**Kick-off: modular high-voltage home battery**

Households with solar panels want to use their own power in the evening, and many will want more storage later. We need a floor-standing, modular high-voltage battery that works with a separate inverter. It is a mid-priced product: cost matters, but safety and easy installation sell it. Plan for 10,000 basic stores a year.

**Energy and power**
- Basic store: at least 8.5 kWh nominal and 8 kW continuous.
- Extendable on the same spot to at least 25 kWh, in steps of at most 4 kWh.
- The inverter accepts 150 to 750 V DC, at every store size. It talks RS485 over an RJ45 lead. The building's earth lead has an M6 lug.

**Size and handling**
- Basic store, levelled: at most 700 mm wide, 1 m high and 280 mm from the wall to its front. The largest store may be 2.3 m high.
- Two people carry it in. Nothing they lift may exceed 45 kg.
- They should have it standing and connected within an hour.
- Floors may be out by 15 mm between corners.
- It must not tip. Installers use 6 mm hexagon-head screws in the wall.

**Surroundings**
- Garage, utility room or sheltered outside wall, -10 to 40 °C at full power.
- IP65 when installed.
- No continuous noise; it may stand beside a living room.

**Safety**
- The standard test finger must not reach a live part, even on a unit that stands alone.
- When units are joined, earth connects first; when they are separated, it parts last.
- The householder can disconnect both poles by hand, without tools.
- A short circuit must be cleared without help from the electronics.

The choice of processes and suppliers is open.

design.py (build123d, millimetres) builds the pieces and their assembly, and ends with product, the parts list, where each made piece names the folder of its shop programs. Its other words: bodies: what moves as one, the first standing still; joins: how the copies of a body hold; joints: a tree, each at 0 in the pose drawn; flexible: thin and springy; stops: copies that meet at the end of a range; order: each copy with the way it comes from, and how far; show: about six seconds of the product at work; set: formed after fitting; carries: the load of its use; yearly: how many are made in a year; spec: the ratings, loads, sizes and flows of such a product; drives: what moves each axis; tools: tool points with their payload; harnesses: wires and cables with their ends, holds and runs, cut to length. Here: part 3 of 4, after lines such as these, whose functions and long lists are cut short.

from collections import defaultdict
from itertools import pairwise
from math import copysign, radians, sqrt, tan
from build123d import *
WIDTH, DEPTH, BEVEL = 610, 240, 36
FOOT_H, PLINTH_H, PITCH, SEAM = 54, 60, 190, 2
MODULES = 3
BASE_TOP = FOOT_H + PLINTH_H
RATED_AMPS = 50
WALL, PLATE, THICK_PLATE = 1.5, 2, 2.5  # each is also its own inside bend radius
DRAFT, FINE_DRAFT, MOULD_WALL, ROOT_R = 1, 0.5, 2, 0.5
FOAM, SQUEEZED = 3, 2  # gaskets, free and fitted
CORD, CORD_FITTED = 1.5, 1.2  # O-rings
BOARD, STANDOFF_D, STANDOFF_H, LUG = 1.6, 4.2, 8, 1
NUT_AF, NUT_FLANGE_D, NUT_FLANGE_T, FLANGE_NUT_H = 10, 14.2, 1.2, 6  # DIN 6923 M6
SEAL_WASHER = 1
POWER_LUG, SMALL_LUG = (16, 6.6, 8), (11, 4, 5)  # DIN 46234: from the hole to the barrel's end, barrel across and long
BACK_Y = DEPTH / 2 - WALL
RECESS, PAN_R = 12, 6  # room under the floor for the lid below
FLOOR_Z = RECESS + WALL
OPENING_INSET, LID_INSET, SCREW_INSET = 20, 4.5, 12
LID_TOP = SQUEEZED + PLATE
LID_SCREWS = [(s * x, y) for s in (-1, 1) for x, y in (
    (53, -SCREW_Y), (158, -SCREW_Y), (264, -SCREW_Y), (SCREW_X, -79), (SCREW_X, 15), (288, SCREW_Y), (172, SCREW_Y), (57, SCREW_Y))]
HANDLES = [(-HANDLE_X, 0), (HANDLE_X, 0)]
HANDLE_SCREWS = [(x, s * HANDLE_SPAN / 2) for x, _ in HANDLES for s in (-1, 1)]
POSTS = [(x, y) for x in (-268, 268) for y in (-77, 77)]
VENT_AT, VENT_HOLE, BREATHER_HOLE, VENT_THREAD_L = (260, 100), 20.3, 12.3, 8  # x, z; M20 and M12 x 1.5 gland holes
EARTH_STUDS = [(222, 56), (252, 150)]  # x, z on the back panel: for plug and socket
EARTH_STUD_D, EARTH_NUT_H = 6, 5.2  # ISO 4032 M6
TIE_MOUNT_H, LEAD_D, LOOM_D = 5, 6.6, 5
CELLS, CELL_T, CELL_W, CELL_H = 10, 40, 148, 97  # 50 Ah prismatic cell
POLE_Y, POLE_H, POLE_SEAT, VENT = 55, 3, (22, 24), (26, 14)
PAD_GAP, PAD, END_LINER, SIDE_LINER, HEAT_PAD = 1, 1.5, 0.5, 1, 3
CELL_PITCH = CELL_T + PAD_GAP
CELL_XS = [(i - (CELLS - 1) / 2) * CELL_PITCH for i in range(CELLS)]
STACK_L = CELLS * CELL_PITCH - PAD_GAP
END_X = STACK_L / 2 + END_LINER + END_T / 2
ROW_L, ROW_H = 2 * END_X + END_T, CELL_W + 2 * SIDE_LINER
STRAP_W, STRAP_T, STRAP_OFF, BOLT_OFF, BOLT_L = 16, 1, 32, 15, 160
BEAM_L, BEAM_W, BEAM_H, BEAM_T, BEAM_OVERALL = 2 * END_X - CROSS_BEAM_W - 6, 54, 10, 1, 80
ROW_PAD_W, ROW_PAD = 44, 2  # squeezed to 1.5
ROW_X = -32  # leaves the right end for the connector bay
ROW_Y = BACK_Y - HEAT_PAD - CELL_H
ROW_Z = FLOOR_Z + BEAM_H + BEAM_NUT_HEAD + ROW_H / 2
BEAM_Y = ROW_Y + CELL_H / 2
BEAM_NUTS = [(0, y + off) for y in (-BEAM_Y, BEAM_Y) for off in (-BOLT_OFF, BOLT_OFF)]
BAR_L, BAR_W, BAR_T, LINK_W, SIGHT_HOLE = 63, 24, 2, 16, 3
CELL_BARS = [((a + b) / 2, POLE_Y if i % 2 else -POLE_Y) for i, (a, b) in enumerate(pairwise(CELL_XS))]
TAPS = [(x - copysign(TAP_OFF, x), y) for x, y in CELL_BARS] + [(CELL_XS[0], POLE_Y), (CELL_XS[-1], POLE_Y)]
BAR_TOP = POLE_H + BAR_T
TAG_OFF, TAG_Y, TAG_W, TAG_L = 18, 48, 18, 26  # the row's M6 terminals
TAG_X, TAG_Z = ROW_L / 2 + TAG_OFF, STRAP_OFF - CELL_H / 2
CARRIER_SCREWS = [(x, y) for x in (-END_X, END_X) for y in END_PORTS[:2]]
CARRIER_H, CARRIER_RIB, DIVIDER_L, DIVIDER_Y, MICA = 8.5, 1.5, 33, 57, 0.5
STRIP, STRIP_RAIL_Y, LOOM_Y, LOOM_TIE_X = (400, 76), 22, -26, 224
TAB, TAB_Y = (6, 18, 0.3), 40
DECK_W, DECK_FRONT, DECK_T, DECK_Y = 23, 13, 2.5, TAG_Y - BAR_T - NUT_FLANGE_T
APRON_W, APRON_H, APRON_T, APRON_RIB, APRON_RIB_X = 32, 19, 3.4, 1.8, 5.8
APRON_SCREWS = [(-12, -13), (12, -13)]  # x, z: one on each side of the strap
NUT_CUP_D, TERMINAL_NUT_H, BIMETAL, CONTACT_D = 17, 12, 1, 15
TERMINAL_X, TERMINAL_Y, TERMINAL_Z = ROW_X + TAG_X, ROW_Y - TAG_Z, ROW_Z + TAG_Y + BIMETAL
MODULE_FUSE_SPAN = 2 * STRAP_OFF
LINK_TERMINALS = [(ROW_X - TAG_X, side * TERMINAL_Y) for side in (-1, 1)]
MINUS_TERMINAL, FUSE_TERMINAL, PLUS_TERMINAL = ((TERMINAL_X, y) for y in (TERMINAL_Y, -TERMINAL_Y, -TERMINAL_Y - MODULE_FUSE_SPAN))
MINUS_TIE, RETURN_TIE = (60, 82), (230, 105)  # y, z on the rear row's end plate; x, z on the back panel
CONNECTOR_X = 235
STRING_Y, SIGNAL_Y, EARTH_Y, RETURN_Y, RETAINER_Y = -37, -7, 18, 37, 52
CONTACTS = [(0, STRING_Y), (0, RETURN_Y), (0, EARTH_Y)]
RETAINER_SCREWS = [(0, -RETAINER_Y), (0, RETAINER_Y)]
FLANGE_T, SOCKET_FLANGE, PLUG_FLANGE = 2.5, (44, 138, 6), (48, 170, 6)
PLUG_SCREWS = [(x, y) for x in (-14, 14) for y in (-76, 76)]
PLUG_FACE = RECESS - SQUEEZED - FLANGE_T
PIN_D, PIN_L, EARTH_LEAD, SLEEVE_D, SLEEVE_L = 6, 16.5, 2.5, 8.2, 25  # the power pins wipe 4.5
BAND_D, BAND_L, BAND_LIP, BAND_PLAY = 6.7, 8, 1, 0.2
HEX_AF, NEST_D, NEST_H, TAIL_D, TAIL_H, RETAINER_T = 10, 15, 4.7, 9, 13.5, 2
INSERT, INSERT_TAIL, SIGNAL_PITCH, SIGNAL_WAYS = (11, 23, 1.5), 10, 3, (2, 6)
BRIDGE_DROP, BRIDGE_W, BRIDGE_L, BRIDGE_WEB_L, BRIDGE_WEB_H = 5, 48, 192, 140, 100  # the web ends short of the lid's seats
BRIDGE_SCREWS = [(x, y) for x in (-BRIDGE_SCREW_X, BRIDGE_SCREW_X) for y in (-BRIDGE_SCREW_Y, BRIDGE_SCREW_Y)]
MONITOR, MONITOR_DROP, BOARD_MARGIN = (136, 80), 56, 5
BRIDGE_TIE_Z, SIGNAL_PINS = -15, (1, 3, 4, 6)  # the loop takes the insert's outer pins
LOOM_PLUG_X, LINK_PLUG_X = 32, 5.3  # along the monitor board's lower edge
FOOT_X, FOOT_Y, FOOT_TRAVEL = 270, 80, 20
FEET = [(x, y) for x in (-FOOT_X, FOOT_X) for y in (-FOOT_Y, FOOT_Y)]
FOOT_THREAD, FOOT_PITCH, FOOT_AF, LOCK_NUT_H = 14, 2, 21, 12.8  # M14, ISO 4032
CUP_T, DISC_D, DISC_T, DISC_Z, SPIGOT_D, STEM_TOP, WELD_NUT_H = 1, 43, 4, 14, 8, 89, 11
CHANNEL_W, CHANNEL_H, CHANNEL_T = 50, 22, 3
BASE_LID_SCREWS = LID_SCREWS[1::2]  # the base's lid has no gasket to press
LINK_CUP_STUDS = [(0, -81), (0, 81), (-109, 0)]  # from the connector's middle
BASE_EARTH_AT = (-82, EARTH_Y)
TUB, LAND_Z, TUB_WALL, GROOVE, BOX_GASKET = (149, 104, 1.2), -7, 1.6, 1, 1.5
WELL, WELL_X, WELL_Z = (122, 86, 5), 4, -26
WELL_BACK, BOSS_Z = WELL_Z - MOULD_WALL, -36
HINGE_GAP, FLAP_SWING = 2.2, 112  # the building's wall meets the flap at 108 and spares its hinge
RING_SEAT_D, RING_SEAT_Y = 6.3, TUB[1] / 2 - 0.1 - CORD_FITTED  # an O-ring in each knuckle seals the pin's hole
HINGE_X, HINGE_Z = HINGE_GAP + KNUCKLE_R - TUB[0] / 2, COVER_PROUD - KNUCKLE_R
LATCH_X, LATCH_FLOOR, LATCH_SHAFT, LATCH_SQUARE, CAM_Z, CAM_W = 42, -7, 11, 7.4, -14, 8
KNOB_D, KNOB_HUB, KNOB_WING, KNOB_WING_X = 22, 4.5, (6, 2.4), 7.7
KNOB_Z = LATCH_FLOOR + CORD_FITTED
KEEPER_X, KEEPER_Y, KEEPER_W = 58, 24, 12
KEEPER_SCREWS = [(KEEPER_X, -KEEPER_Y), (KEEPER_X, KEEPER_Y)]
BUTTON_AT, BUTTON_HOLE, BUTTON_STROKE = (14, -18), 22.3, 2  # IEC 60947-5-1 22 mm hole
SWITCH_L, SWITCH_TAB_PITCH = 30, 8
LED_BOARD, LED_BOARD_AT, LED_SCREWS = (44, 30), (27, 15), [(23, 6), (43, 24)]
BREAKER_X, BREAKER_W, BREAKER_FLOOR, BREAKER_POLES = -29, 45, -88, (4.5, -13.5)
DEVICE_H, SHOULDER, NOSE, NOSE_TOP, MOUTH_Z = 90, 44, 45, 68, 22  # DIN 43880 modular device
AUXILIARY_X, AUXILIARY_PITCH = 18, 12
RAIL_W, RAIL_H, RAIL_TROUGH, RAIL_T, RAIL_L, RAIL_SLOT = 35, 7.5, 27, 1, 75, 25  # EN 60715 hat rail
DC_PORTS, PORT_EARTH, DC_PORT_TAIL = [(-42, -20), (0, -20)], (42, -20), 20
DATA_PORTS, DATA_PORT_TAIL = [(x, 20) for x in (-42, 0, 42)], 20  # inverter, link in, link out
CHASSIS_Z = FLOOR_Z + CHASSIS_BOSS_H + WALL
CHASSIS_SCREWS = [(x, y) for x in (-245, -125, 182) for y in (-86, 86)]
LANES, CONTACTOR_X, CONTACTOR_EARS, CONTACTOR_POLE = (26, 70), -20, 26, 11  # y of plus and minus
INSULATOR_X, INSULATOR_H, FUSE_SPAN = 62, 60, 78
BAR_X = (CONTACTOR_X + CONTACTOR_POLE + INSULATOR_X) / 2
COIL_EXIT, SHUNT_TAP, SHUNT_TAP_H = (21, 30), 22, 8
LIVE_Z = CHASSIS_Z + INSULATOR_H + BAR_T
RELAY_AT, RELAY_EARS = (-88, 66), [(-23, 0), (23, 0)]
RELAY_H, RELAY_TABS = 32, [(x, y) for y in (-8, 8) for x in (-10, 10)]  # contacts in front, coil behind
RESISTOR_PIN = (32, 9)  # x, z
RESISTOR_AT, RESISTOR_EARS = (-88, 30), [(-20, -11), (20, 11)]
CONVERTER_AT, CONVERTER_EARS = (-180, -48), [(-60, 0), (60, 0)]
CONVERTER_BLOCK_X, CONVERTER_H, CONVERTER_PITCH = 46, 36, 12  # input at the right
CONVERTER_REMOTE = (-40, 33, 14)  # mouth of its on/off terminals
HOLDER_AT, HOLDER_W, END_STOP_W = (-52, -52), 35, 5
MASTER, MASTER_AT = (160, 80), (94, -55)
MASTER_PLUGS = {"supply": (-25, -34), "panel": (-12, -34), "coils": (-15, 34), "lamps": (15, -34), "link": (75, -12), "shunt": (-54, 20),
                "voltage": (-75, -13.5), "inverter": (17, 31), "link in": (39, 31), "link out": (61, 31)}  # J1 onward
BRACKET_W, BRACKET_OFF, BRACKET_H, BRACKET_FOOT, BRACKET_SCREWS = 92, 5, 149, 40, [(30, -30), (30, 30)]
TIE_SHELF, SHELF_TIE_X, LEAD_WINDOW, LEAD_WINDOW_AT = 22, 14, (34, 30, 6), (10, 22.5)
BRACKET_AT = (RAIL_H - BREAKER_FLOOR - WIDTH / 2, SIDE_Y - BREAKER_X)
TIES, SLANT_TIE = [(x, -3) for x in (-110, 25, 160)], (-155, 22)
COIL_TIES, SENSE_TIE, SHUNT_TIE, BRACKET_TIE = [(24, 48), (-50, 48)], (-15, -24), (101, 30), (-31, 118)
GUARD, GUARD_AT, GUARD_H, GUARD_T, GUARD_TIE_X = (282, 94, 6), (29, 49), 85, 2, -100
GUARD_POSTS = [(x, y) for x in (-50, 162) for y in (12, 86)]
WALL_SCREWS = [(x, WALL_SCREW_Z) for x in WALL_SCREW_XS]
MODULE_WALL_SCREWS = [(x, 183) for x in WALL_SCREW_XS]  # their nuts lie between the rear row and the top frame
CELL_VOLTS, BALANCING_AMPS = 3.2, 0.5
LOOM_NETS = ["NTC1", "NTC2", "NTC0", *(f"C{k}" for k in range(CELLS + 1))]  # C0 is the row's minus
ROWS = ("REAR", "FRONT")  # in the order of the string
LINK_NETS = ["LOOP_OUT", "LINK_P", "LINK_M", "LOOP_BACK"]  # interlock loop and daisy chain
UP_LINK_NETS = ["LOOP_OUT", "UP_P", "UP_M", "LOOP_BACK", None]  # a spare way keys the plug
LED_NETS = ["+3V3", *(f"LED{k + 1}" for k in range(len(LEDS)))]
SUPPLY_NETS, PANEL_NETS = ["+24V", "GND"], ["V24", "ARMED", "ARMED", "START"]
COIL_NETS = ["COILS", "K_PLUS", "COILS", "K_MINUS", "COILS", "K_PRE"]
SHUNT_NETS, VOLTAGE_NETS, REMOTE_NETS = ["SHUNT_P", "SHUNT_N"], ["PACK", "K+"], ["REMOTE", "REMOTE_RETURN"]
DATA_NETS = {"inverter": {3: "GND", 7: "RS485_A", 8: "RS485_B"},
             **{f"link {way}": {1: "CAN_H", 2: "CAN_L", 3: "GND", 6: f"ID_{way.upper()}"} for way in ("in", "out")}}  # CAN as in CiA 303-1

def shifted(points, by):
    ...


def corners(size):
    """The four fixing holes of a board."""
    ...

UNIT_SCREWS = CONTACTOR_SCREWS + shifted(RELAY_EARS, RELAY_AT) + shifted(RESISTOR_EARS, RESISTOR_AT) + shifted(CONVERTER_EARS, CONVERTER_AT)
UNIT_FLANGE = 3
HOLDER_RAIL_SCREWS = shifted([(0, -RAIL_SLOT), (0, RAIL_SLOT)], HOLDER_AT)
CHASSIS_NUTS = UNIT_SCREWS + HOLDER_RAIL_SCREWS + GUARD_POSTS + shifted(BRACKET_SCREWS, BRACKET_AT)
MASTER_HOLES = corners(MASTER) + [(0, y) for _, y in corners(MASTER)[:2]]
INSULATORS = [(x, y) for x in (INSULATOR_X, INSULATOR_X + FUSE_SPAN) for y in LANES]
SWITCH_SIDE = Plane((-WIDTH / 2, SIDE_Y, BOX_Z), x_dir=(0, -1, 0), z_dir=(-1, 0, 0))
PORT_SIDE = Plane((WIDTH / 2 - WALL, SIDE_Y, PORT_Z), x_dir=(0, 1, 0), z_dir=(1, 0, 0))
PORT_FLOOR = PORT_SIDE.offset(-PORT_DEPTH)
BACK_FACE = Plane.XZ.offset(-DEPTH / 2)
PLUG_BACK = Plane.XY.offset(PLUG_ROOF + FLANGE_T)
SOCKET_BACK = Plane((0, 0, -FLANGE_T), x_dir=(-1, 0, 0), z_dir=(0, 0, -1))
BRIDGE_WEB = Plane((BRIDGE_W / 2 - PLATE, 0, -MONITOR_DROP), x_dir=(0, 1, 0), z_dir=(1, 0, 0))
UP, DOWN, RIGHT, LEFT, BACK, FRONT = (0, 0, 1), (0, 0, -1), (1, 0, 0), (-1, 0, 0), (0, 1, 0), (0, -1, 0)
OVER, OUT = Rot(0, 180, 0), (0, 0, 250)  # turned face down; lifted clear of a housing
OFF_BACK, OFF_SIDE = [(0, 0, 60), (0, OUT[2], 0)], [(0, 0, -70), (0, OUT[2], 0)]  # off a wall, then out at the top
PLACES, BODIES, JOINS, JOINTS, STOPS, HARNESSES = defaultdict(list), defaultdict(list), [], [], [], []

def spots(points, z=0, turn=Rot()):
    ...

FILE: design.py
class Bench:
    """A sub-assembly. Places and ways are given in its own frame, and noted in the product's."""

    def __init__(self, name, body, frame, steps=None):
        self.name, self.body, self.frame, self.steps = name, body, frame, [] if steps is None else steps

    def at(self, frame):
        return Bench(self.name, self.body, self.frame * frame, self.steps)

    def aside(self, name, frame=Location(), body=None):
        return Bench(f"{self.name} {name}", body or self.body, self.frame * frame)

    def point(self, *xyz):
        return [round(v, 3) for v in (self.frame * Pos(*xyz)).position]

    def way(self, xyz):
        return [round(b - a, 3) for a, b in zip(self.point(0, 0, 0), self.point(*xyz))]

    def step(self, names, way, path):
        moves = {"path": [self.way(move) for move in path]} if path else {"from": self.way(way), "travel": OUT[2]}
        self.steps.append({"put": names, **(moves if any("put" in step for step in self.steps) else {})})

    def place(self, piece, at, body=None):
        PLACES[piece].append(self.frame * at)
        BODIES[body or self.body].append(name := f"{piece}-{len(PLACES[piece])}")
        return name

    def put(self, piece, at=Location(), way=UP, path=None, body=None, **joins):
        """One step, of one copy or a list of them; joins: kind=the copy or copies that each is joined to."""
        names = [self.place(piece, one, body) for one in (at if isinstance(at, list) else [at])]
        self.step(list(names), way, path)
        for kind, others in joins.items():
            JOINS.extend([name, other, kind] for name in names for other in ([others] if isinstance(others, str) else others))
        return names if isinstance(at, list) else names[0]

    def put_moving_part(self, piece, at, body):
        """The moving part of the bought unit that was just put."""
        self.steps[-1]["put"].append(name := self.place(piece, at, body))
        return name

    def fit(self, group, way=UP, path=None):
        self.steps.append({"group": group.name, "steps": group.steps})
        self.step(["@" + group.name], way, path)

    def lug(self, copy, d, at, out, axis=UP, path=None, size=POWER_LUG):
        """Lays a lead's lug on a face of copy, and gives that end of the lead."""
        seat, (reach, barrel, _) = Plane(at, x_dir=out, z_dir=axis).location, size
        name = self.put(f"{'Cable' if size == POWER_LUG else 'Wire'} lug M{d}", seat, axis, path)
        return self.at(seat).end(copy, f"ring M{d}", (reach, 0, barrel / 2), RIGHT, UP, drawn=name)

    def end(self, copy, by, at, out, row=BACK, **words):
        return {"on": copy, "by": by, "at": self.point(*at), "out": self.way(out), "row": self.way(row), **words}

    def tie(self, copy, at, along=RIGHT):
        return {"tie": copy, "at": self.point(*at), "along": self.way(along)}

    def tie_mount(self, seat, on, d, off=55):
        """Sticks a mount on the plane seat; the bundle, d across, runs along its x."""
        name = self.put("Tie mount", seat.location, path=[tuple(seat.z_dir * off), OUT], glue=on)
        return {**self.at(seat.location).tie(name, (0, 0, TIE_MOUNT_H + d / 2)), "after": name}

    def run(self, *via, cover=None):
        stops = [self.point(*v) if isinstance(v, tuple) else v for v in via]
        return {"via": stops, "cover": cover} if cover else stops


def last(piece, back=0):
    return f"{piece}-{len(PLACES[piece]) - back}"


def harness(name, after, ends, runs, wires, holds=None):
    HARNESSES.append({"name": name, "after": after, "ends": ends, "holds": holds or {}, "runs": runs, "wires": wires})


def lead(name, net, colour, start, end, via, holds=None):
    """One 10 mm2 silicone lead, which goes in with the lug at its start."""
    amps = [] if net == "PE" else [RATED_AMPS]
    harness(name, start["drawn"], {"a": start, "b": end}, [["a", *via, "b"]], [[net, "a.1", "b.1", f"10 mm2 silicone {colour}", *amps]], holds)


def earth_lug(tier, studs, k, out):
    """It lies between a plain nut and a locking one."""
    wall, seat = tier.at(BACK_FACE.location * Pos(*EARTH_STUDS[k])), WALL + EARTH_NUT_H
    end = wall.lug(studs[k], 6, (0, 0, seat), out, path=OFF_BACK)
    wall.put("Earth lock nut", Pos(0, 0, seat + LUG), path=OFF_BACK)
    return end


def signal_end(face, half):
    """The tail of the plug's or socket's signal insert that was fitted last; face: the connector's middle, between two tiers."""
    back = face.at((PLUG_BACK if half == "plug" else SOCKET_BACK).location)
    return back.end(last(f"{half.title()} housing"), "Micro-Fit 2x6", (0, SIGNAL_Y, INSERT_TAIL), UP, drawn=last(f"Signal {half}"))


def link_wires(nets):
    """Interlock loop and daisy chain, from a board to a signal insert."""
    return [[net, f"board.{k}", f"insert.{pin}", f"AWG26 PTFE {colour}", 0.02]
            for k, (net, pin, colour) in enumerate(zip(nets, SIGNAL_PINS, ("yellow", "blue", "white", "violet")), 1)]


def weld_housing(tier, kind, frame_top):
    """Floor, pockets, skin, back, top frame, nuts and studs; then, after coating, the vent."""
    floor = tier.aside("floor")
    pan = floor.put("Floor pan")
    floor.put("Handle pocket", spots(HANDLES, FLOOR_Z), weld=pan)  # a laser weld through the flange, tight all round
    floor.put("Locating post", spots(POSTS, RECESS), DOWN, weld=pan)
    if kind == "Module":
        for side, x in (("left", -END_X), ("right", END_X)):
            cross = floor.aside(f"{side} cross beam", Pos(ROW_X + x, 0, FLOOR_Z + BEAM_H / 2))
            tube = cross.put("Cross beam", weld=pan)  # laser stitches along both edges
            cross.put("Beam weld nut", spots(BEAM_NUTS, BEAM_H / 2), weld=tube)  # projection welds
            floor.fit(cross)
        floor.put("Beam", spots([(ROW_X, BEAM_Y), (ROW_X, -BEAM_Y)], FLOOR_Z), weld=pan)  # spot welds
    else:
        floor.put("Weld boss", spots(CHASSIS_SCREWS, FLOOR_Z), weld=pan)
    tier.fit(floor)
    wrap = tier.put(f"{kind} skin", weld=pan)  # laser welds, tight all round
    back = tier.put(f"{kind} back", BACK_FACE.location, BACK, weld=[pan, wrap])
    if kind == "Module":
        for wall, turn in ((back, 0), (wrap, 180)):
            tier.put("Ledge", Pos(CONNECTOR_X, 0, PITCH - BRIDGE_DROP - PLATE) * Rot(0, 0, turn) * Pos(0, BACK_Y), weld=wall)
    else:
        tier.put("Port well", PORT_SIDE.location * OVER, path=[(-10, 0, 0), OUT], weld=wrap)
    frame = tier.put("Top frame", Pos(0, 0, frame_top - PLATE), weld=[wrap, back])
    tier.put("Sealed nut", spots(LID_SCREWS, frame_top), weld=frame)
    tier.put("Sealed nut", spots(shifted(PLUG_SCREWS, (CONNECTOR_X, 0)), RECESS, OVER), DOWN, weld=pan)
    wall = tier.at(BACK_FACE.location)
    earths = EARTH_STUDS if kind == "Module" else EARTH_STUDS[:1]
    studs = wall.put("Earth stud", spots(earths), DOWN, press=back)  # the coat seals their flush heads
    wall.put("Sealed nut", spots(WALL_SCREWS if kind == "Control" else MODULE_WALL_SCREWS, 0, OVER), DOWN, weld=back)
    if kind == "Control":
        tier.at(PORT_FLOOR.location).put("Earth stud", Pos(*PORT_EARTH, -WALL), path=OFF_SIDE, press=last("Port well"))
    wall.put("Earth nut", spots(earths, WALL), path=OFF_BACK)
    valve, lock = ("Vent valve", "Port nut") if kind == "Module" else ("Breather", "Breather nut")
    wall.put(valve, Pos(*VENT_AT) * OVER, DOWN)
    wall.put(lock, Pos(*VENT_AT, WALL), path=OFF_BACK)
    return wrap, back, studs


def load_socket(socket):
    """The housing, and from its back the string, return and earth sleeves and the signal insert."""
    housing, back, sleeves = socket.put("Socket housing"), socket.at(SOCKET_BACK.location), []
    for k, at in enumerate(CONTACTS, 1):
        contact = back.aside(f"contact {k}", Pos(*at))
        sleeves.append(contact.put("Contact sleeve"))
        contact.put("Contact band", Pos(0, 0, BAND_LIP - SLEEVE_L), DOWN)
        back.fit(contact)
    back.put("Signal socket", Pos(0, SIGNAL_Y))
    return housing, back, sleeves


def retain_contacts(back):
    back.put("Contact retainer", Pos(0, 0, NEST_H))
    back.put("Tapping screw", spots(RETAINER_SCREWS, NEST_H + RETAINER_T))


def fit_plug(tier, studs, return_way):
    """With its earth lead. Gives the ends of the string and return leads, which are screwed on with it."""
    plug = tier.aside("plug", Pos(CONNECTOR_X, 0))
    housing, back, pins = plug.put("Plug housing"), plug.at(PLUG_BACK.location), []
    for k, at in enumerate(CONTACTS[:2], 1):
        contact = back.aside(f"contact {k}", Pos(*at))
        pins.append(contact.put("Power pin"))
        contact.put("Pin cap", Pos(0, 0, -PIN_L), DOWN, overmould=pins[-1])
        back.fit(contact)
    pins += back.put("Earth pin", spots(CONTACTS[2:]))
    back.put("Signal plug", Pos(0, SIGNAL_Y))
    plug.put("Plug gasket", Pos(0, 0, RECESS - SQUEEZED), glue=housing)
    plug.put("Stack seal", Pos(0, 0, PLUG_FACE) * OVER, DOWN, glue=housing)
    retain_contacts(back)
    tier.fit(plug, DOWN)
    bay = tier.at(Pos(CONNECTOR_X, 0))
    bay.put("Screw M4x8", spots(PLUG_SCREWS, PLUG_FACE, OVER), DOWN)
    tails = bay.at(PLUG_BACK.offset(TAIL_H).location)
    *poles, earth = (tails.lug(pin, 5, (*at, 0), out) for pin, at, out in zip(pins, CONTACTS, ((-0.8, 0.6, 0), return_way, (0.8, 0.6, 0))))
    tails.put("Terminal screw M5", spots(CONTACTS, LUG))
    lead(f"{tier.name} lower earth lead", "PE", "green-yellow", earth, earth_lug(tier, studs, 0, RIGHT), tier.run(110, (262, 50, 58), (262, 90, 60)))
    return poles


def fit_terminal(row, side, z):
    seat = row.at(Plane((side * TAG_X, DECK_Y, z), x_dir=(0, 0, side), z_dir=BACK).location)
    base = seat.put("Terminal base", way=BACK)
    seat.put("Tapping screw", [Pos(x, APRON_T - TAG_OFF + drop * tan(radians(FINE_DRAFT)), drop) * Rot(-90, 0, 0) for x, drop in APRON_SCREWS], BACK)
    seat.put("Terminal nut", Pos(0, 0, NUT_FLANGE_T) * OVER)
    return base


def build_row(row, name):
    """Gives the copies that the module's covers and wires go to."""
    middle, across = -CELL_H / 2, Rot(0, 90, 0)
    layer = row.put("End plate", Pos(-END_X, 0, middle) * OVER)
    plates, cells = [layer], []
    layer = row.put("End liner", Pos(-(STACK_L + END_LINER) / 2, 0, middle) * across, RIGHT, glue=layer)
    for x in CELL_XS:  # polarity alternates
        if cells:
            layer = row.put("Cell pad", Pos(x - CELL_PITCH / 2, 0, middle) * across, RIGHT, glue=layer)
        cells.append(layer := row.put("Cell", Pos(x, 0) * Rot(0, 0, 180 * len(cells)), RIGHT, glue=layer))
    layer = row.put("End liner", Pos((STACK_L + END_LINER) / 2, 0, middle) * across, RIGHT, glue=layer)
    plates.append(row.put("End plate", Pos(END_X, 0, middle), RIGHT, glue=layer))
    for side in (1, -1):
        row.put("Side liner", Pos(0, side * (CELL_W + SIDE_LINER) / 2, middle) * Rot(90, 0, 0), (0, side, 0), glue=cells)
    for side in (1, -1):
        row.put("Strap", Pos(0, 0, middle + side * STRAP_OFF), (0, 0, side), tie=plates)
    bases = [fit_terminal(row, side, TAG_Z) for side in (-1, 1)]
    if name == "front":
        bases.append(fit_terminal(row, -1, TAG_Z - MODULE_FUSE_SPAN))
    carrier = row.put("Bar carrier")
    row.put("Tapping screw", spots(CARRIER_SCREWS, MOULD_WALL))
    bars = row.put("Cell bar", spots(CELL_BARS, POLE_H))
    JOINS.extend([bar, cell, "weld"] for bar, pair in zip(bars, pairwise(cells)) for cell in pair)  # a short laser weld through the bar, not an arc
    bars += [row.put(f"{pole} end bar", weld=cell) for pole, cell in (("Plus", cells[0]), ("Minus", cells[-1]))]
    strip = row.put(f"{name.title()} sensing strip", Pos(0, 0, BAR_TOP - BOARD), glue=carrier)
    tabs = row.put("Sensing tab", spots([(x, copysign(TAB_Y, y)) for x, y in TAPS], BAR_TOP + TAB[2] / 2), solder=strip)
    JOINS.extend([tab, bar, "weld"] for tab, bar in zip(tabs, bars))  # laser spots through the tab
    cover = row.put("Row cover", Pos(0, 0, CARRIER_H), glue=carrier)
    return {"bases": bases, "minus plate": plates[-1], "minus bar": bars[-1], "carrier": carrier, "strip": strip, "cover": cover}


def wire_monitor(tier, socket, rows):
    """A loom from each row, plugged as the bridge goes in, and the links to the tiers below and above."""
    board, x, edge = last("Monitor board"), CONNECTOR_X + BRIDGE_W / 2, PITCH - BRIDGE_DROP - BRIDGE_WEB_H
    for k, (row, side) in enumerate(zip(ROWS, (1, -1))):
        strip_nets, board_nets = LOOM_NETS[::side], LOOM_NETS[::-1]
        harness(f"{tier.name} {row.lower()} loom", rows[k]["cover"],
                {"strip": {"board": rows[k]["strip"], "ref": "J1"}, "board": {"board": board, "ref": f"J{k + 1}", "keyed": "sleeve colour"}},
                [tier.run("strip", 23, "t"), tier.run("t", 105, (x - 15, side * LOOM_PLUG_X, edge - 22), "board", cover=("sleeve", "red sleeve")[k])],
                [[f"{net}>{row}_{net}", f"strip.{strip_nets.index(net) + 1}", f"board.{board_nets.index(net) + 1}",
                  *(("AWG26 PTFE white", 0.01) if "NTC" in net else ("AWG26 PTFE orange", BALANCING_AMPS))] for net in LOOM_NETS],
                {"t": tier.tie(rows[k]["carrier"], (ROW_X + LOOM_TIE_X, side * (ROW_Y - MOULD_WALL - LOOM_D / 2), ROW_Z + LOOM_Y))})
    harness(f"{tier.name} lower link", last("Tie mount"), {"board": {"board": board, "ref": "J3"}, "insert": signal_end(tier.at(Pos(CONNECTOR_X, 0)), "plug")},
            [tier.run("insert", 102, (x - 18, -2, 60), (x + 12, 4, 58), "board", cover="twisted")], link_wires(LINK_NETS))
    harness(f"{tier.name} upper link", last("Socket gasket"), {"board": {"board": board, "ref": "J4"}, "insert": signal_end(socket, "socket")},
            [tier.run("board", 65, (x + 2, SIGNAL_Y, edge - 11), "t", 75, "insert", cover="twisted")], link_wires(UP_LINK_NETS),
            {"t": tier.tie(last("Socket bridge"), (x - PLATE - 1.5, SIGNAL_Y, PITCH - BRIDGE_DROP - MONITOR_DROP + BRIDGE_TIE_Z), UP)})


def fit_rows(tier, wrap, back):
    """The front row goes first and down the middle, so that the fuse's base clears the ledge. Gives the rear row and the front row."""
    rows, under_frame = [], OPENING_INSET - HEAT_PAD
    for name, wall, beam, turn, inward in (("front", wrap, last("Beam"), 180, BEAM_Y), ("rear", back, last("Beam", 1), 0, under_frame)):
        half = tier.at(Pos(ROW_X, 0) * Rot(0, 0, turn))
        half.put("Row pad", Pos(0, BEAM_Y, ROW_Z - (ROW_H + ROW_PAD) / 2), glue=beam)
        half.put("Heat pad", Pos(0, BACK_Y - HEAT_PAD / 2, ROW_Z) * Rot(90, 0, 0), path=[(0, -2 * under_frame, 0), OUT], glue=wall)  # by its own tack
        row = half.aside(f"{name} row", Pos(0, ROW_Y, ROW_Z) * Rot(90, 0, 0))
        rows.append(build_row(row, name))
        half.fit(row, path=[(0, 0, 3), (0, -inward, 0), OUT])
    tier.put("Row bolt", spots([(ROW_X + x, y) for x in (-END_X, END_X) for _, y in BEAM_NUTS], ROW_Z + ROW_H / 2))
    return rows[::-1]


def connect_rows(tier, rear, front):
    """Link, fuse and lugs, tightened to 5 Nm; copper lies on aluminium through bimetal washers. Gives the ends of the minus and plus leads."""
    on_bars, under_ledge = [*LINK_TERMINALS, FUSE_TERMINAL], [(0, 0, 19), (3, 35, 0), OUT]
    tier.put("Bimetal washer", spots([*on_bars, MINUS_TERMINAL], TERMINAL_Z - BIMETAL))
    tier.put("Fuse spacer", Pos(*PLUS_TERMINAL, TERMINAL_Z - BIMETAL - BAR_T), path=under_ledge)
    tier.put("Row link", Pos(ROW_X - TAG_X, 0, TERMINAL_Z) * Rot(0, 0, 90))
    fuse = tier.put("Module fuse", Pos(TERMINAL_X, -BEAM_Y, TERMINAL_Z) * Rot(0, 0, 90), path=under_ledge)
    minus = tier.lug(rear["minus bar"], 6, (*MINUS_TERMINAL, TERMINAL_Z), BACK)
    plus = tier.lug(fuse, 6, (*PLUS_TERMINAL, TERMINAL_Z + BAR_T), RIGHT, path=under_ledge)
    tier.put("Terminal screw M6", [*spots(on_bars, TERMINAL_Z + BAR_T), Pos(*MINUS_TERMINAL, TERMINAL_Z + LUG)])
    tier.put("Terminal screw M6", Pos(*PLUS_TERMINAL, TERMINAL_Z + BAR_T + LUG), path=[(0, 0, 14), (-3, 7, 0), OUT])
    for base, at in zip(rear["bases"] + front["bases"], (LINK_TERMINALS[1], MINUS_TERMINAL, FUSE_TERMINAL, LINK_TERMINALS[0], PLUS_TERMINAL)):
        tier.put("Terminal cover", Pos(*at, ROW_Z + DECK_Y) * Rot(0, 0, copysign(90, -at[0])), path=under_ledge if at == PLUS_TERMINAL else None, snap=base)
    return minus, plus


def fit_wall_bracket(tier, screws):
    tier.put("Wall bracket", Pos(0, DEPTH / 2 + SQUEEZED, screws[0][1]), BACK)
    tier.at(BACK_FACE.location).put("Screw M4x8", spots(screws, -SQUEEZED - PLATE, OVER), DOWN)


def build_module(n):
    tier = Bench(f"module {n}", f"module {n}", Pos(0, 0, BASE_TOP + (n - 1) * PITCH))
    wrap, back, studs = weld_housing(tier, "Module", PITCH)
    string_in, return_in = fit_plug(tier, studs, BACK)
    earth_in = earth_lug(tier, studs, 1, LEFT)
    rows = fit_rows(tier, wrap, back)
    minus, plus = connect_rows(tier, *rows)
    ties = [{"t": tier.tie_mount(seat, on, LEAD_D)} for seat, on in (
        (Plane((ROW_X + ROW_L / 2, *MINUS_TIE), x_dir=(0, 4, 3), z_dir=RIGHT), rows[0]["minus plate"]),
        (Plane((RETURN_TIE[0], BACK_Y, RETURN_TIE[1]), x_dir=UP, z_dir=FRONT), back))]

    top = tier.at(Pos(CONNECTOR_X, 0, PITCH))
    socket = top.aside("socket")
    housing, rear, sleeves = load_socket(socket)
    bridge = socket.put("Socket bridge", Pos(0, 0, -BRIDGE_DROP), DOWN)
    retain_contacts(rear)
    web = socket.at(Pos(0, 0, -BRIDGE_DROP) * BRIDGE_WEB.location)
    web.put("Standoff", spots(corners(MONITOR)), DOWN, press=bridge)
    web.put("Monitor board", Pos(0, 0, STANDOFF_H))
    web.put("Screw M3x6", spots(corners(MONITOR), STANDOFF_H + BOARD))
    socket.put("Socket gasket", glue=housing)
    # Three leads are screwed to the socket while it is held above the housing
    string_out, return_out, earth_out = (socket.lug(sleeve, 5, (*at, -FLANGE_T - TAIL_H), out, DOWN)
                                         for sleeve, at, out in zip(sleeves, CONTACTS, ((0.6, -0.8, 0), BACK, (-0.8, 0.6, 0))))
    rear.put("Terminal screw M5", spots(CONTACTS, TAIL_H + LUG))
    top.fit(socket)
    top.put("Screw M4x8", spots(BRIDGE_SCREWS, -BRIDGE_DROP))

    cover = tier.aside("lid", Pos(0, 0, PITCH + SQUEEZED))
    lid = cover.put("Module lid")
    cover.put("Locating seat", spots(POSTS, PLATE), weld=lid)
    cover.put("Handle", spots(HANDLES, PLATE))
    cover.put("Seal washer", spots(HANDLE_SCREWS, 0, OVER), DOWN)
    cover.put("Screw M5x10", spots(HANDLE_SCREWS, -SEAL_WASHER, OVER), DOWN)
    cover.put("Extinguisher", Pos(ROW_X, 0), DOWN, glue=lid)
    tier.put("Lid gasket", Pos(0, 0, PITCH))
    tier.fit(cover)
    tier.put("Screw M4x8", spots(LID_SCREWS, PITCH + LID_TOP))
    fit_wall_bracket(tier, MODULE_WALL_SCREWS)

    lead(f"{tier.name} minus lead", f"B{n - 1}", "black", string_in, minus, tier.run(107, (202, 4, 51), "t", 115, (203, 88, 125)), ties[0])
    lead(f"{tier.name} plus lead", f"B{n}", "orange", plus, string_out, tier.run(84, (248, -90, 156)))
    lead(f"{tier.name} return lead", "B0", "black", return_in, return_out,
         tier.run(92, (CONNECTOR_X, 90, 62), "t", 99, (CONNECTOR_X, 90, 152)), ties[1])
    lead(f"{tier.name} upper earth lead", "PE", "green-yellow", earth_in, earth_out, tier.run(108, (212, 92, 156), (210, 54, 167)))
    wire_monitor(tier, socket, rows)
    return tier

def build_base():
    base = Bench("base", "base", Location())
    plinth, top = base.at(Pos(0, 0, FOOT_H)), base.at(Pos(0, 0, BASE_TOP))
    wrap = plinth.put("Plinth skin")
    back = plinth.put("Plinth back", BACK_FACE.location, BACK, weld=wrap)
    channels = {}
    for side, x in (("Left", -FOOT_X), ("Right", FOOT_X)):
        beam = plinth.aside(f"{side.lower()} channel", Pos(x, 0))
        channels[x] = beam.put(f"{side} foot channel", weld=[wrap, back])
        beam.put("Weld nut", spots([(0, -FOOT_Y), (0, FOOT_Y)], CHANNEL_T, Rot(0, 0, 30)), weld=channels[x])  # projection welds
        plinth.fit(beam, DOWN)
    frame = top.put("Top frame", Pos(0, 0, -PLATE), weld=[wrap, back])
    top.put("Sealed nut", spots(BASE_LID_SCREWS), weld=frame)
    cover = top.aside("lid")
    deck = cover.put("Base lid", Pos(0, 0, SQUEEZED))
    cover.put("Locating seat", spots(POSTS, LID_TOP), weld=deck)
    bay = cover.at(Pos(CONNECTOR_X, 0))
    bay.put("Cup stud", spots(LINK_CUP_STUDS, LID_TOP, OVER), press=deck)
    earth = bay.put("Earth stud", Pos(*BASE_EARTH_AT, LID_TOP) * OVER, press=deck)
    bay.put("Earth nut", Pos(*BASE_EARTH_AT, SQUEEZED) * OVER, DOWN)
    bay.put("Link cup gasket", Pos(0, 0, SQUEEZED - FOAM), DOWN, glue=deck)
    socket = bay.aside("socket")
    _, rear, sleeves = load_socket(socket)
    retain_contacts(rear)
    tails = -FLANGE_T - TAIL_H
    socket.put("Return link", Pos(0, 0, tails - BAR_T), DOWN)
    rear.put("Terminal screw M5", spots(CONTACTS[:2], TAIL_H + BAR_T))
    bay.fit(socket, DOWN)
    lead("base earth lead", "PE", "green-yellow", bay.lug(sleeves[2], 5, (0, EARTH_Y, tails), LEFT, DOWN),
         bay.lug(earth, 6, (*BASE_EARTH_AT, SQUEEZED - EARTH_NUT_H), RIGHT, DOWN), [54])
    bay.at(SOCKET_BACK.location).put("Terminal screw M5", spots(CONTACTS[2:], TAIL_H + LUG))
    bay.put("Earth lock nut", Pos(*BASE_EARTH_AT, SQUEEZED - EARTH_NUT_H - LUG) * OVER, DOWN)
    bay.put("Link cup", way=DOWN)
    bay.put("Nut M4", spots(LINK_CUP_STUDS, -FLANGE_T, OVER), DOWN)
    top.fit(cover)
    top.put("Screw M4x8", spots(BASE_LID_SCREWS, LID_TOP))
    harness("base loop bridge", "@" + socket.name,
            {name: rear.end(last("Signal socket"), "solder", (0, SIGNAL_Y + y, INSERT_TAIL), UP) for name, y in (("a", -7.5), ("b", 7.5))},
            [["a", 20, "b"]], [["LOOP_OUT>LOOP_BACK", "a.1", "b.1", "AWG26 PTFE yellow", 0.02]])
    turns = 360 * FOOT_TRAVEL / FOOT_PITCH
    for n, (x, y) in enumerate(FEET, 1):
        foot = base.aside(f"foot {n}", Pos(x, y), f"foot {n}")
        stem = foot.put("Foot stem", Rot(0, 0, 30))
        cup = foot.put("Foot cup", way=DOWN)
        disc = foot.put("Foot disc", Pos(0, 0, DISC_Z), DOWN)
        JOINS.append([stem, disc, "stake"])
        foot.put("Foot pad", way=DOWN, glue=[disc, cup])
        lock = foot.put("Lock nut", Pos(0, 0, FOOT_H - LOCK_NUT_H), body=f"lock nut {n}")
        base.fit(foot, DOWN)
        screw = {"type": "screw", "at": [x, y, FOOT_H], "axis": UP, "pitch": FOOT_PITCH, "holds_by": [lock, channels[x]]}
        JOINTS.append({"name": f"level {n}", "on": "base", "moves": f"foot {n}", "range": [-turns, 0], **screw})
        JOINTS.append({"name": f"lock {n}", "on": f"foot {n}", "moves": f"lock nut {n}", "range": [0, turns], "after": {f"level {n}": -turns}, **screw})
    return base


def build_switch_box(side):
    """Box, lamps, button, flap and latch go together on the bench."""
    box = side.aside("switch box")
    shell = box.put("Switch box")
    box.put("Box gasket", Pos(0, 0, GROOVE - BOX_GASKET), DOWN, glue=shell)
    box.put("Flap seal", Pos(WELL_X, 0, LAND_Z), glue=shell)
    keeper = box.put("Latch keeper", Pos(KEEPER_X, 0, CAM_Z))
    box.put("Tapping screw", spots(KEEPER_SCREWS, CAM_Z + THICK_PLATE))
    switch = box.put("Start switch", Pos(*BUTTON_AT, WELL_Z))
    button = box.put_moving_part("Start button", Pos(*BUTTON_AT, WELL_Z), "button")
    box.put("Switch nut", Pos(*BUTTON_AT, WELL_BACK) * OVER, DOWN)
    box.put("Light guide", Pos(0, 0, WELL_BACK), DOWN, glue=shell)
    box.put("LED board", Pos(*LED_BOARD_AT, BOSS_Z - BOARD), DOWN)
    box.put("Tapping screw", spots(LED_SCREWS, BOSS_Z - BOARD, OVER), DOWN)
    cam = box.put("Latch cam", Pos(LATCH_X, 0, CAM_Z), path=[(-12, 0, 0), OUT], body="latch")
    leaf = box.aside("flap", body="flap")
    flap = leaf.put("Flap")
    for end in (-1, 1):
        leaf.put("Hinge ring", Pos(HINGE_X, end * (RING_SEAT_Y + CORD_FITTED / 2), HINGE_Z) * Rot(90, 0, 0), (0, end, 0))
    box.fit(leaf)
    seal = box.put("Latch ring", Pos(LATCH_X, 0, (LATCH_FLOOR + KNOB_Z) / 2), body="flap")
    knob = box.put("Latch knob", Pos(LATCH_X, 0, KNOB_Z), body="latch")
    box.put("Latch washer", Pos(LATCH_X, 0, KNOB_Z + KNOB_HUB), body="latch")
    box.put("Tapping screw", Pos(LATCH_X, 0, KNOB_Z + KNOB_HUB + 0.8), body="latch")
    box.put("Hinge pin", Pos(HINGE_X, 0, HINGE_Z) * Rot(90, 0, 0), BACK)
    JOINTS.extend([
        {"name": "flap", "type": "hinge", "on": side.body, "moves": "flap", "at": box.point(HINGE_X, 0, HINGE_Z), "axis": DOWN,
         "range": [0, FLAP_SWING], "after": {"latch": 90}, "holds_by": [cam, keeper]},
        {"name": "latch", "type": "hinge", "on": "flap", "moves": "latch", "at": box.point(LATCH_X, 0, LATCH_FLOOR), "axis": LEFT,
         "range": [0, 90], "holds_by": [seal, knob]},
        {"name": "start", "type": "slide", "on": side.body, "moves": "button", "at": box.point(*BUTTON_AT, WELL_Z), "axis": RIGHT,
         "range": [0, BUTTON_STROKE], "holds_by": [switch, button]}])
    STOPS.extend([{"joint": "flap", "at": FLAP_SWING, "between": [flap, shell]}, {"joint": "start", "at": BUTTON_STROKE, "between": [button, switch]},
                  *({"joint": "latch", "at": angle, "between": [cam, flap]} for angle in (0, 90))])
    return box


def build_chassis(tier):
    deck = tier.aside("chassis", Pos(0, 0, CHASSIS_Z))
    chassis = deck.put("Chassis")
    posts = shifted(MASTER_HOLES, MASTER_AT)
    deck.put("Standoff", spots(posts, -WALL), DOWN, press=chassis)
    deck.put("Clinch nut M4", spots(CHASSIS_NUTS, -WALL, OVER), DOWN, press=chassis)
    deck.put("Guard post", spots(GUARD_POSTS))
    deck.put("Contactor", spots([(CONTACTOR_X, y) for y in LANES]))
    deck.put("Precharge relay", Pos(*RELAY_AT))
    deck.put("Precharge resistor", Pos(*RESISTOR_AT))
    deck.put("Converter", Pos(*CONVERTER_AT))
    deck.put("Screw M4x8", spots(UNIT_SCREWS, UNIT_FLANGE))
    rail = deck.put("Rail", Pos(*HOLDER_AT) * Rot(0, 0, 90))
    deck.put("Screw M4x8", spots(HOLDER_RAIL_SCREWS, RAIL_T))
    deck.put("Fuse holder", Pos(*HOLDER_AT, RAIL_H) * Rot(0, 0, 90), snap=rail)
    deck.put("End stop", spots(shifted([(0, side * (HOLDER_W + END_STOP_W) / 2) for side in (-1, 1)], HOLDER_AT), RAIL_H, Rot(0, 0, 90)), snap=rail)
    deck.put("Insulator", spots(INSULATORS))
    deck.put("Screw M6x10", spots(INSULATORS, -WALL, OVER), DOWN)
    for piece, y in zip(("Main fuse", "Shunt"), LANES):
        deck.put(piece, Pos(INSULATOR_X + FUSE_SPAN / 2, y, INSULATOR_H))
    live = LIVE_Z - CHASSIS_Z
    for pole, y in zip(("plus", "minus"), LANES):
        link = deck.aside(f"{pole} bar", Pos(BAR_X, y, live))
        link.put("Clinch nut M4", OVER, DOWN, press=link.put("Contactor bar"))
        deck.fit(link)
    deck.put("Terminal screw M6", [Pos(INSULATOR_X, y, live + BAR_T) for y in LANES])
    deck.put("Terminal screw M5", [Pos(CONTACTOR_X + CONTACTOR_POLE, y, live + BAR_T) for y in LANES])
    deck.put("Master board", Pos(*MASTER_AT, STANDOFF_H - WALL))
    deck.put("Screw M3x6", spots(posts, STANDOFF_H - WALL + BOARD))
    return deck


def master_plug(name):
    return {"board": "Master board-1", "ref": f"J{list(MASTER_PLUGS).index(name) + 1}"}


def auxiliary_contact(tier, end):
    """The breaker's upper (1) or lower (-1) one."""
    mouth = (BREAKER_X + AUXILIARY_X, end * DEVICE_H / 2, BREAKER_FLOOR + MOUTH_Z)
    return tier.at(SWITCH_SIDE.location).end("Breaker-1", "ferrule", mouth, (0, end, 0), UP, pitch=AUXILIARY_PITCH)


def wire_power(tier, ports, poles):
    """From the plug to fuse and shunt, from the contactors to the breaker, and from there to the ports."""
    din = tier.at(SWITCH_SIDE.location * Pos(BREAKER_X, 0, BREAKER_FLOOR))

    def clamp(pole, end):
        return din.end("Breaker-1", "ferrule", (BREAKER_POLES[pole], end * DEVICE_H / 2, MOUTH_Z), (0, end, 0), RIGHT)

    for pole, (name, sign, colour, net, unit, via) in enumerate((
            ("plus", "+", "orange", f"B{MODULES}", "Main fuse-1", (104, (200, -8, 58), (181, 18, 85))),
            ("minus", "-", "black", "B0", "Shunt-1", (92, (190, 54, 68))))):
        tag = tier.lug(unit, 6, (INSULATOR_X + FUSE_SPAN, LANES[pole], LIVE_Z), RIGHT)
        lead(f"control unit {name} string lead", net, colour, poles[pole], {**tag, "after": tag["drawn"]}, tier.run(*via))
        shelf = (BRACKET_AT[0] + SHELF_TIE_X, BRACKET_AT[1] - BREAKER_POLES[pole], CHASSIS_Z + BRACKET_H + LEAD_D / 2)
        guard = (GUARD_TIE_X, LANES[pole], CHASSIS_Z + GUARD_H - LEAD_D / 2)
        lead(f"control unit {name} breaker lead", f"K{sign}", colour,
             tier.lug(f"Contactor-{pole + 1}", 5, (CONTACTOR_X - CONTACTOR_POLE, LANES[pole], LIVE_Z), LEFT), clamp(pole, 1), [58, "g", 128, "t", 57],
             {"g": {**tier.tie("Touch guard-1", guard, LEFT), "after": "Touch guard-1"}, "t": tier.tie("Breaker bracket-1", shelf, LEFT)})
    tier.put("Terminal screw M6", [Pos(INSULATOR_X + FUSE_SPAN, y, LIVE_Z + LUG) for y in LANES])
    lugs = {end: ports.lug(port, 6, (*at, -DC_PORT_TAIL), FRONT, DOWN, OFF_SIDE)
            for end, port, at in zip(("x+", "x-"), ("Plus port-1", "Minus port-1"), DC_PORTS)}
    ports.put("Terminal screw M6", spots(DC_PORTS, -DC_PORT_TAIL - LUG, OVER), path=OFF_SIDE)
    harness("control unit output", last("Cable lug M6"), {"q+": clamp(0, -1), "q-": clamp(1, -1), **lugs},
            [tier.run("q+", 114, (-212, 39, 41), "t0"), tier.run("q-", 122, (-212, 56, 41), "t0"), ["t0", 55, "t1", 136, "t2", 136, "t3"],
             tier.run("t3", 118, (205, -16, 50), (238, -27, 57), "x+"), tier.run("t3", 115, (205, 6, 50), (238, 13, 57), "x-")],
            [["DC+", "q+.1", "x+.1", "10 mm2 silicone orange", RATED_AMPS], ["DC-", "q-.1", "x-.1", "10 mm2 silicone black", RATED_AMPS]],
            {f"t{k}": tier.tie("Chassis-1", (*at, CHASSIS_Z + LEAD_D), RIGHT if k else (1, -1, 0)) for k, at in enumerate([SLANT_TIE, *TIES])})


def wire_chassis(tier):
    """The thin wires between the units on the chassis."""
    deck, live = tier.at(Pos(0, 0, CHASSIS_Z)), LIVE_Z - CHASSIS_Z
    plus, minus = "0.75 mm2 silicone orange", "0.75 mm2 silicone black"
    tabs = [deck.end("Precharge relay-1", "spade 6.3", (*at, RELAY_H + 1), UP, RIGHT) for at in shifted(RELAY_TABS, RELAY_AT)]
    pins = [deck.at(Pos(*RESISTOR_AT)).end("Precharge resistor-1", "solder", (side * RESISTOR_PIN[0], 0, RESISTOR_PIN[1]), (side, 0, 0)) for side in (-1, 1)]
    taps = [deck.lug(f"Contactor bar-{k}", 4, (BAR_X, y, live + BAR_T), FRONT, size=SMALL_LUG) for k, y in enumerate(LANES, 1)]
    output = deck.lug("Contactor-1", 5, (CONTACTOR_X - CONTACTOR_POLE, LANES[0], live + LUG), (-1, 3, 0), size=SMALL_LUG)
    after = output["drawn"]
    deck.put("Terminal screw M4", [Pos(BAR_X, y, live + BAR_T + LUG) for y in LANES])
    deck.put("Terminal screw M5", [Pos(CONTACTOR_X - CONTACTOR_POLE, y, live + lugs * LUG) for y, lugs in zip(LANES, (2, 1))])

    def fuse(end, pole):
        return deck.at(Pos(*HOLDER_AT, RAIL_H)).end("Fuse holder-1", "ferrule", (end * DEVICE_H / 2, pole * HOLDER_W / 4, MOUTH_Z), (end, 0, 0))

    def converter(pole):
        return deck.at(Pos(*CONVERTER_AT)).end("Converter-1", "ferrule", (CONVERTER_BLOCK_X, pole * CONVERTER_PITCH / 2, CONVERTER_H), UP)

    def tie(at, along=RIGHT):
        return deck.tie("Chassis-1", (*at, LOOM_D / 2), along)

    for name, net, wire, amps, start, end, via in (
            ("plus tap", "FUSED+", plus, 2, taps[0], fuse(1, 1), [90, (20, -25, 45)]),
            ("minus tap", "SHUNT_P", minus, 0.2, taps[1], fuse(1, -1), [145, (24, 40, 48), (14, 0, 40), (9, -45, 42)]),
            ("converter return", "AUX-", minus, 0.2, fuse(-1, -1), converter(-1), [65, (-122, -58, 54)]),
            ("resistor lead", "PRECHARGE", plus, 2, pins[1], tabs[0], [105, (-50, 34, 22), (-85, 42, 55)])):
        cover = "sleeve" if start in taps else None  # a second insulation on thin wire ahead of its fuse
        harness(f"control unit {name}", after, {"a": start, "b": end}, [deck.run("a", *via, "b", cover=cover)], [[net, "a.1", "b.1", wire, amps]])
    harness("control unit precharge", after,  # twin ferrules where two wires meet; a heat-shrink sleeve over the resistor's outer terminal
            {"fuse": fuse(-1, 1), "converter": converter(1), "resistor": pins[0], "relay": tabs[1], "board": master_plug("voltage"), "contactor": output},
            [deck.run("fuse", 65, (-122, -42, 54), "converter"), deck.run("converter", 115, (-134, -20, 55), (-134, 25, 25), "resistor"),
             deck.run("fuse", 120, (-104, -26, 24), (-50, -24, 14), "t"), deck.run("contactor", 65, (-60, 50, 62), "relay", cover="sleeve"),
             deck.run("relay", 140, (-70, 40, 52), (-50, -10, 24), "t", cover="sleeve"),
             deck.run("t", 110, (14, -32, 22), (24, -52, 50), "board", cover="sleeve")],
            [["PACK", "fuse.1", "converter.1", plus, 2], ["PACK", "converter.1", "resistor.1", plus, 2], ["PACK", "fuse.1", "board.1", plus, 0.01],
             ["K+", "contactor.1", "relay.1", plus, 2], ["K+", "relay.1", "board.2", plus, 0.01]], {"t": tie(SENSE_TIE)})
    harness("control unit remote pair", after,  # with the breaker off, the converter draws only its stand-by current
            {"breaker": auxiliary_contact(tier, -1),
             "converter": deck.at(Pos(*CONVERTER_AT)).end("Converter-1", "ferrule", CONVERTER_REMOTE, BACK, LEFT, pitch=CONVERTER_PITCH)},
            [["breaker", 60, "converter"]], [[net, f"breaker.{k}", f"converter.{k}", "AWG22 PTFE violet", 0.01] for k, net in enumerate(REMOTE_NETS, 1)])
    shunt = deck.at(Pos(INSULATOR_X + FUSE_SPAN / 2, LANES[1], INSULATOR_H + SHUNT_TAP_H))
    harness("control unit shunt pair", after,
            {"board": master_plug("shunt"), **{net: shunt.end("Shunt-1", "ring M3", (x, 0, 0), FRONT, UP) for net, x in zip(SHUNT_NETS, (-SHUNT_TAP, SHUNT_TAP))}},
            [*(deck.run(net, 90, (x, 50, 40), "t") for net, x in zip(SHUNT_NETS, (86, 116))),
             deck.run("t", 130, (95, 0, 24), (55, -22, 42), "board", cover="twisted")],
            [[net, f"{net}.1", f"board.{k}", f"AWG22 PTFE {colour}", 0.01] for k, (net, colour) in enumerate(zip(SHUNT_NETS, ("orange", "black")), 1)],
            {"t": tie(SHUNT_TIE, FRONT)})
    coils = [deck.end(f"Contactor-{k}", "lead", (CONTACTOR_X + COIL_EXIT[0], y, COIL_EXIT[1]), RIGHT, pitch=3) for k, y in enumerate(LANES, 1)]
    harness("control unit coils", after, {"board": master_plug("coils"), "plus": coils[0], "minus": coils[1], "a1": tabs[2], "a2": tabs[3]},
            [deck.run("board", 105, (62, -6, 28), (40, 20, 16), "t1", cover="grey sleeve"), deck.run("t1", 50, (13, 34, 20), "plus"),
             deck.run("t1", 50, (13, 62, 20), "minus"), ["t1", 76, "t2"],
             deck.run("t2", 110, (-62, 70, 14), (-80, 90, 48), "a1"), deck.run("t2", 85, (-62, 62, 20), (-64, 78, 50), "a2")],
            [[net, f"board.{k}", to, "AWG22 red" if k % 2 else "AWG22 blue", 0.13]
             for k, (net, to) in enumerate(zip(COIL_NETS, ("plus.1", "plus.2", "minus.1", "minus.2", "a1.1", "a2.1")), 1)],
            {f"t{k}": tie(at, LEFT) for k, at in enumerate(COIL_TIES, 1)})


def wire_panel(tier, after, holds):
    """Supply, start button, breaker contact and lamps, along the front wall."""
    side = tier.at(SWITCH_SIDE.location)
    ends = {
        **{name: master_plug(name) for name in ("supply", "panel", "lamps")}, "leds": {"board": "LED board-1", "ref": "J1"},
        "converter": tier.at(Pos(*CONVERTER_AT, CHASSIS_Z)).end("Converter-1", "ferrule", (-CONVERTER_BLOCK_X, 0, CONVERTER_H), UP, pitch=CONVERTER_PITCH),
        "breaker": auxiliary_contact(tier, 1),
        "button": side.end("Start switch-1", "spade 2.8", (*BUTTON_AT, WELL_Z - SWITCH_L - 1), DOWN, RIGHT, pitch=SWITCH_TAB_PITCH)}
    holds["t4"] = tier.at(Pos(*BRACKET_AT, CHASSIS_Z)).tie("Breaker bracket-1", (-2, *BRACKET_TIE), UP)
    harness("control unit panel", after, ends,
            [*(tier.run(name, length, "t1") for name, length in (("supply", 85), ("panel", 92), ("lamps", 112))),
             tier.run("t1", 122, "t2", 122, "t3", cover="braid"),
             tier.run("t3", 105, (-226, -70, 102), "converter"), tier.run("t3", 130, (-258, -80, 112), "leds"),
             tier.run("t3", 140, (-222, -70, 100), (-216, -20, 92), "button"), tier.run("t3", 150, (-216, -70, 116), (-212, -5, 128), "t4"),
             tier.run("t4", 70, (-226, 16, 175), "breaker")],
            [*([net, f"supply.{k}", f"converter.{k}", f"AWG22 {colour}", 0.5] for k, (net, colour) in enumerate(zip(SUPPLY_NETS, ("red", "blue")), 1)),
             *([net, f"panel.{k}", to, "AWG24 brown", 0.35] for k, (net, to) in enumerate(zip(PANEL_NETS, ("breaker.1", "breaker.2", "button.1", "button.2")), 1)),
             *([net, f"lamps.{k}", f"leds.{k}", "AWG26 PTFE grey", 0.03] for k, net in enumerate(LED_NETS, 1))], holds)


def wire_data(tier, ports, after):
    """The link down the stack, and a patch cord to each data port."""
    harness("control unit link", after, {"board": master_plug("link"), "insert": signal_end(tier.at(Pos(CONNECTOR_X, 0)), "plug")},
            [tier.run("board", 145, (190, -58, 76), (220, -16, 76), "insert", cover="twisted")], link_wires(LINK_NETS))
    for name, at in zip(DATA_NETS, DATA_PORTS):
        port = ports.end(f"Data port-{DATA_PORTS.index(at) + 1}", "RJ45", (*at, -DATA_PORT_TAIL), DOWN, RIGHT, keyed="label")
        HARNESSES.append({"name": f"control unit {name} cord", "after": after, "ends": {"board": {**master_plug(name), "keyed": "label"}, "port": port},
                          "runs": [["board", 150, "port"]], "cables": [{"kind": "Cat6 slim patch cable", "d": 3.8, "from": "board", "to": "port", "amps": 0.1}]})
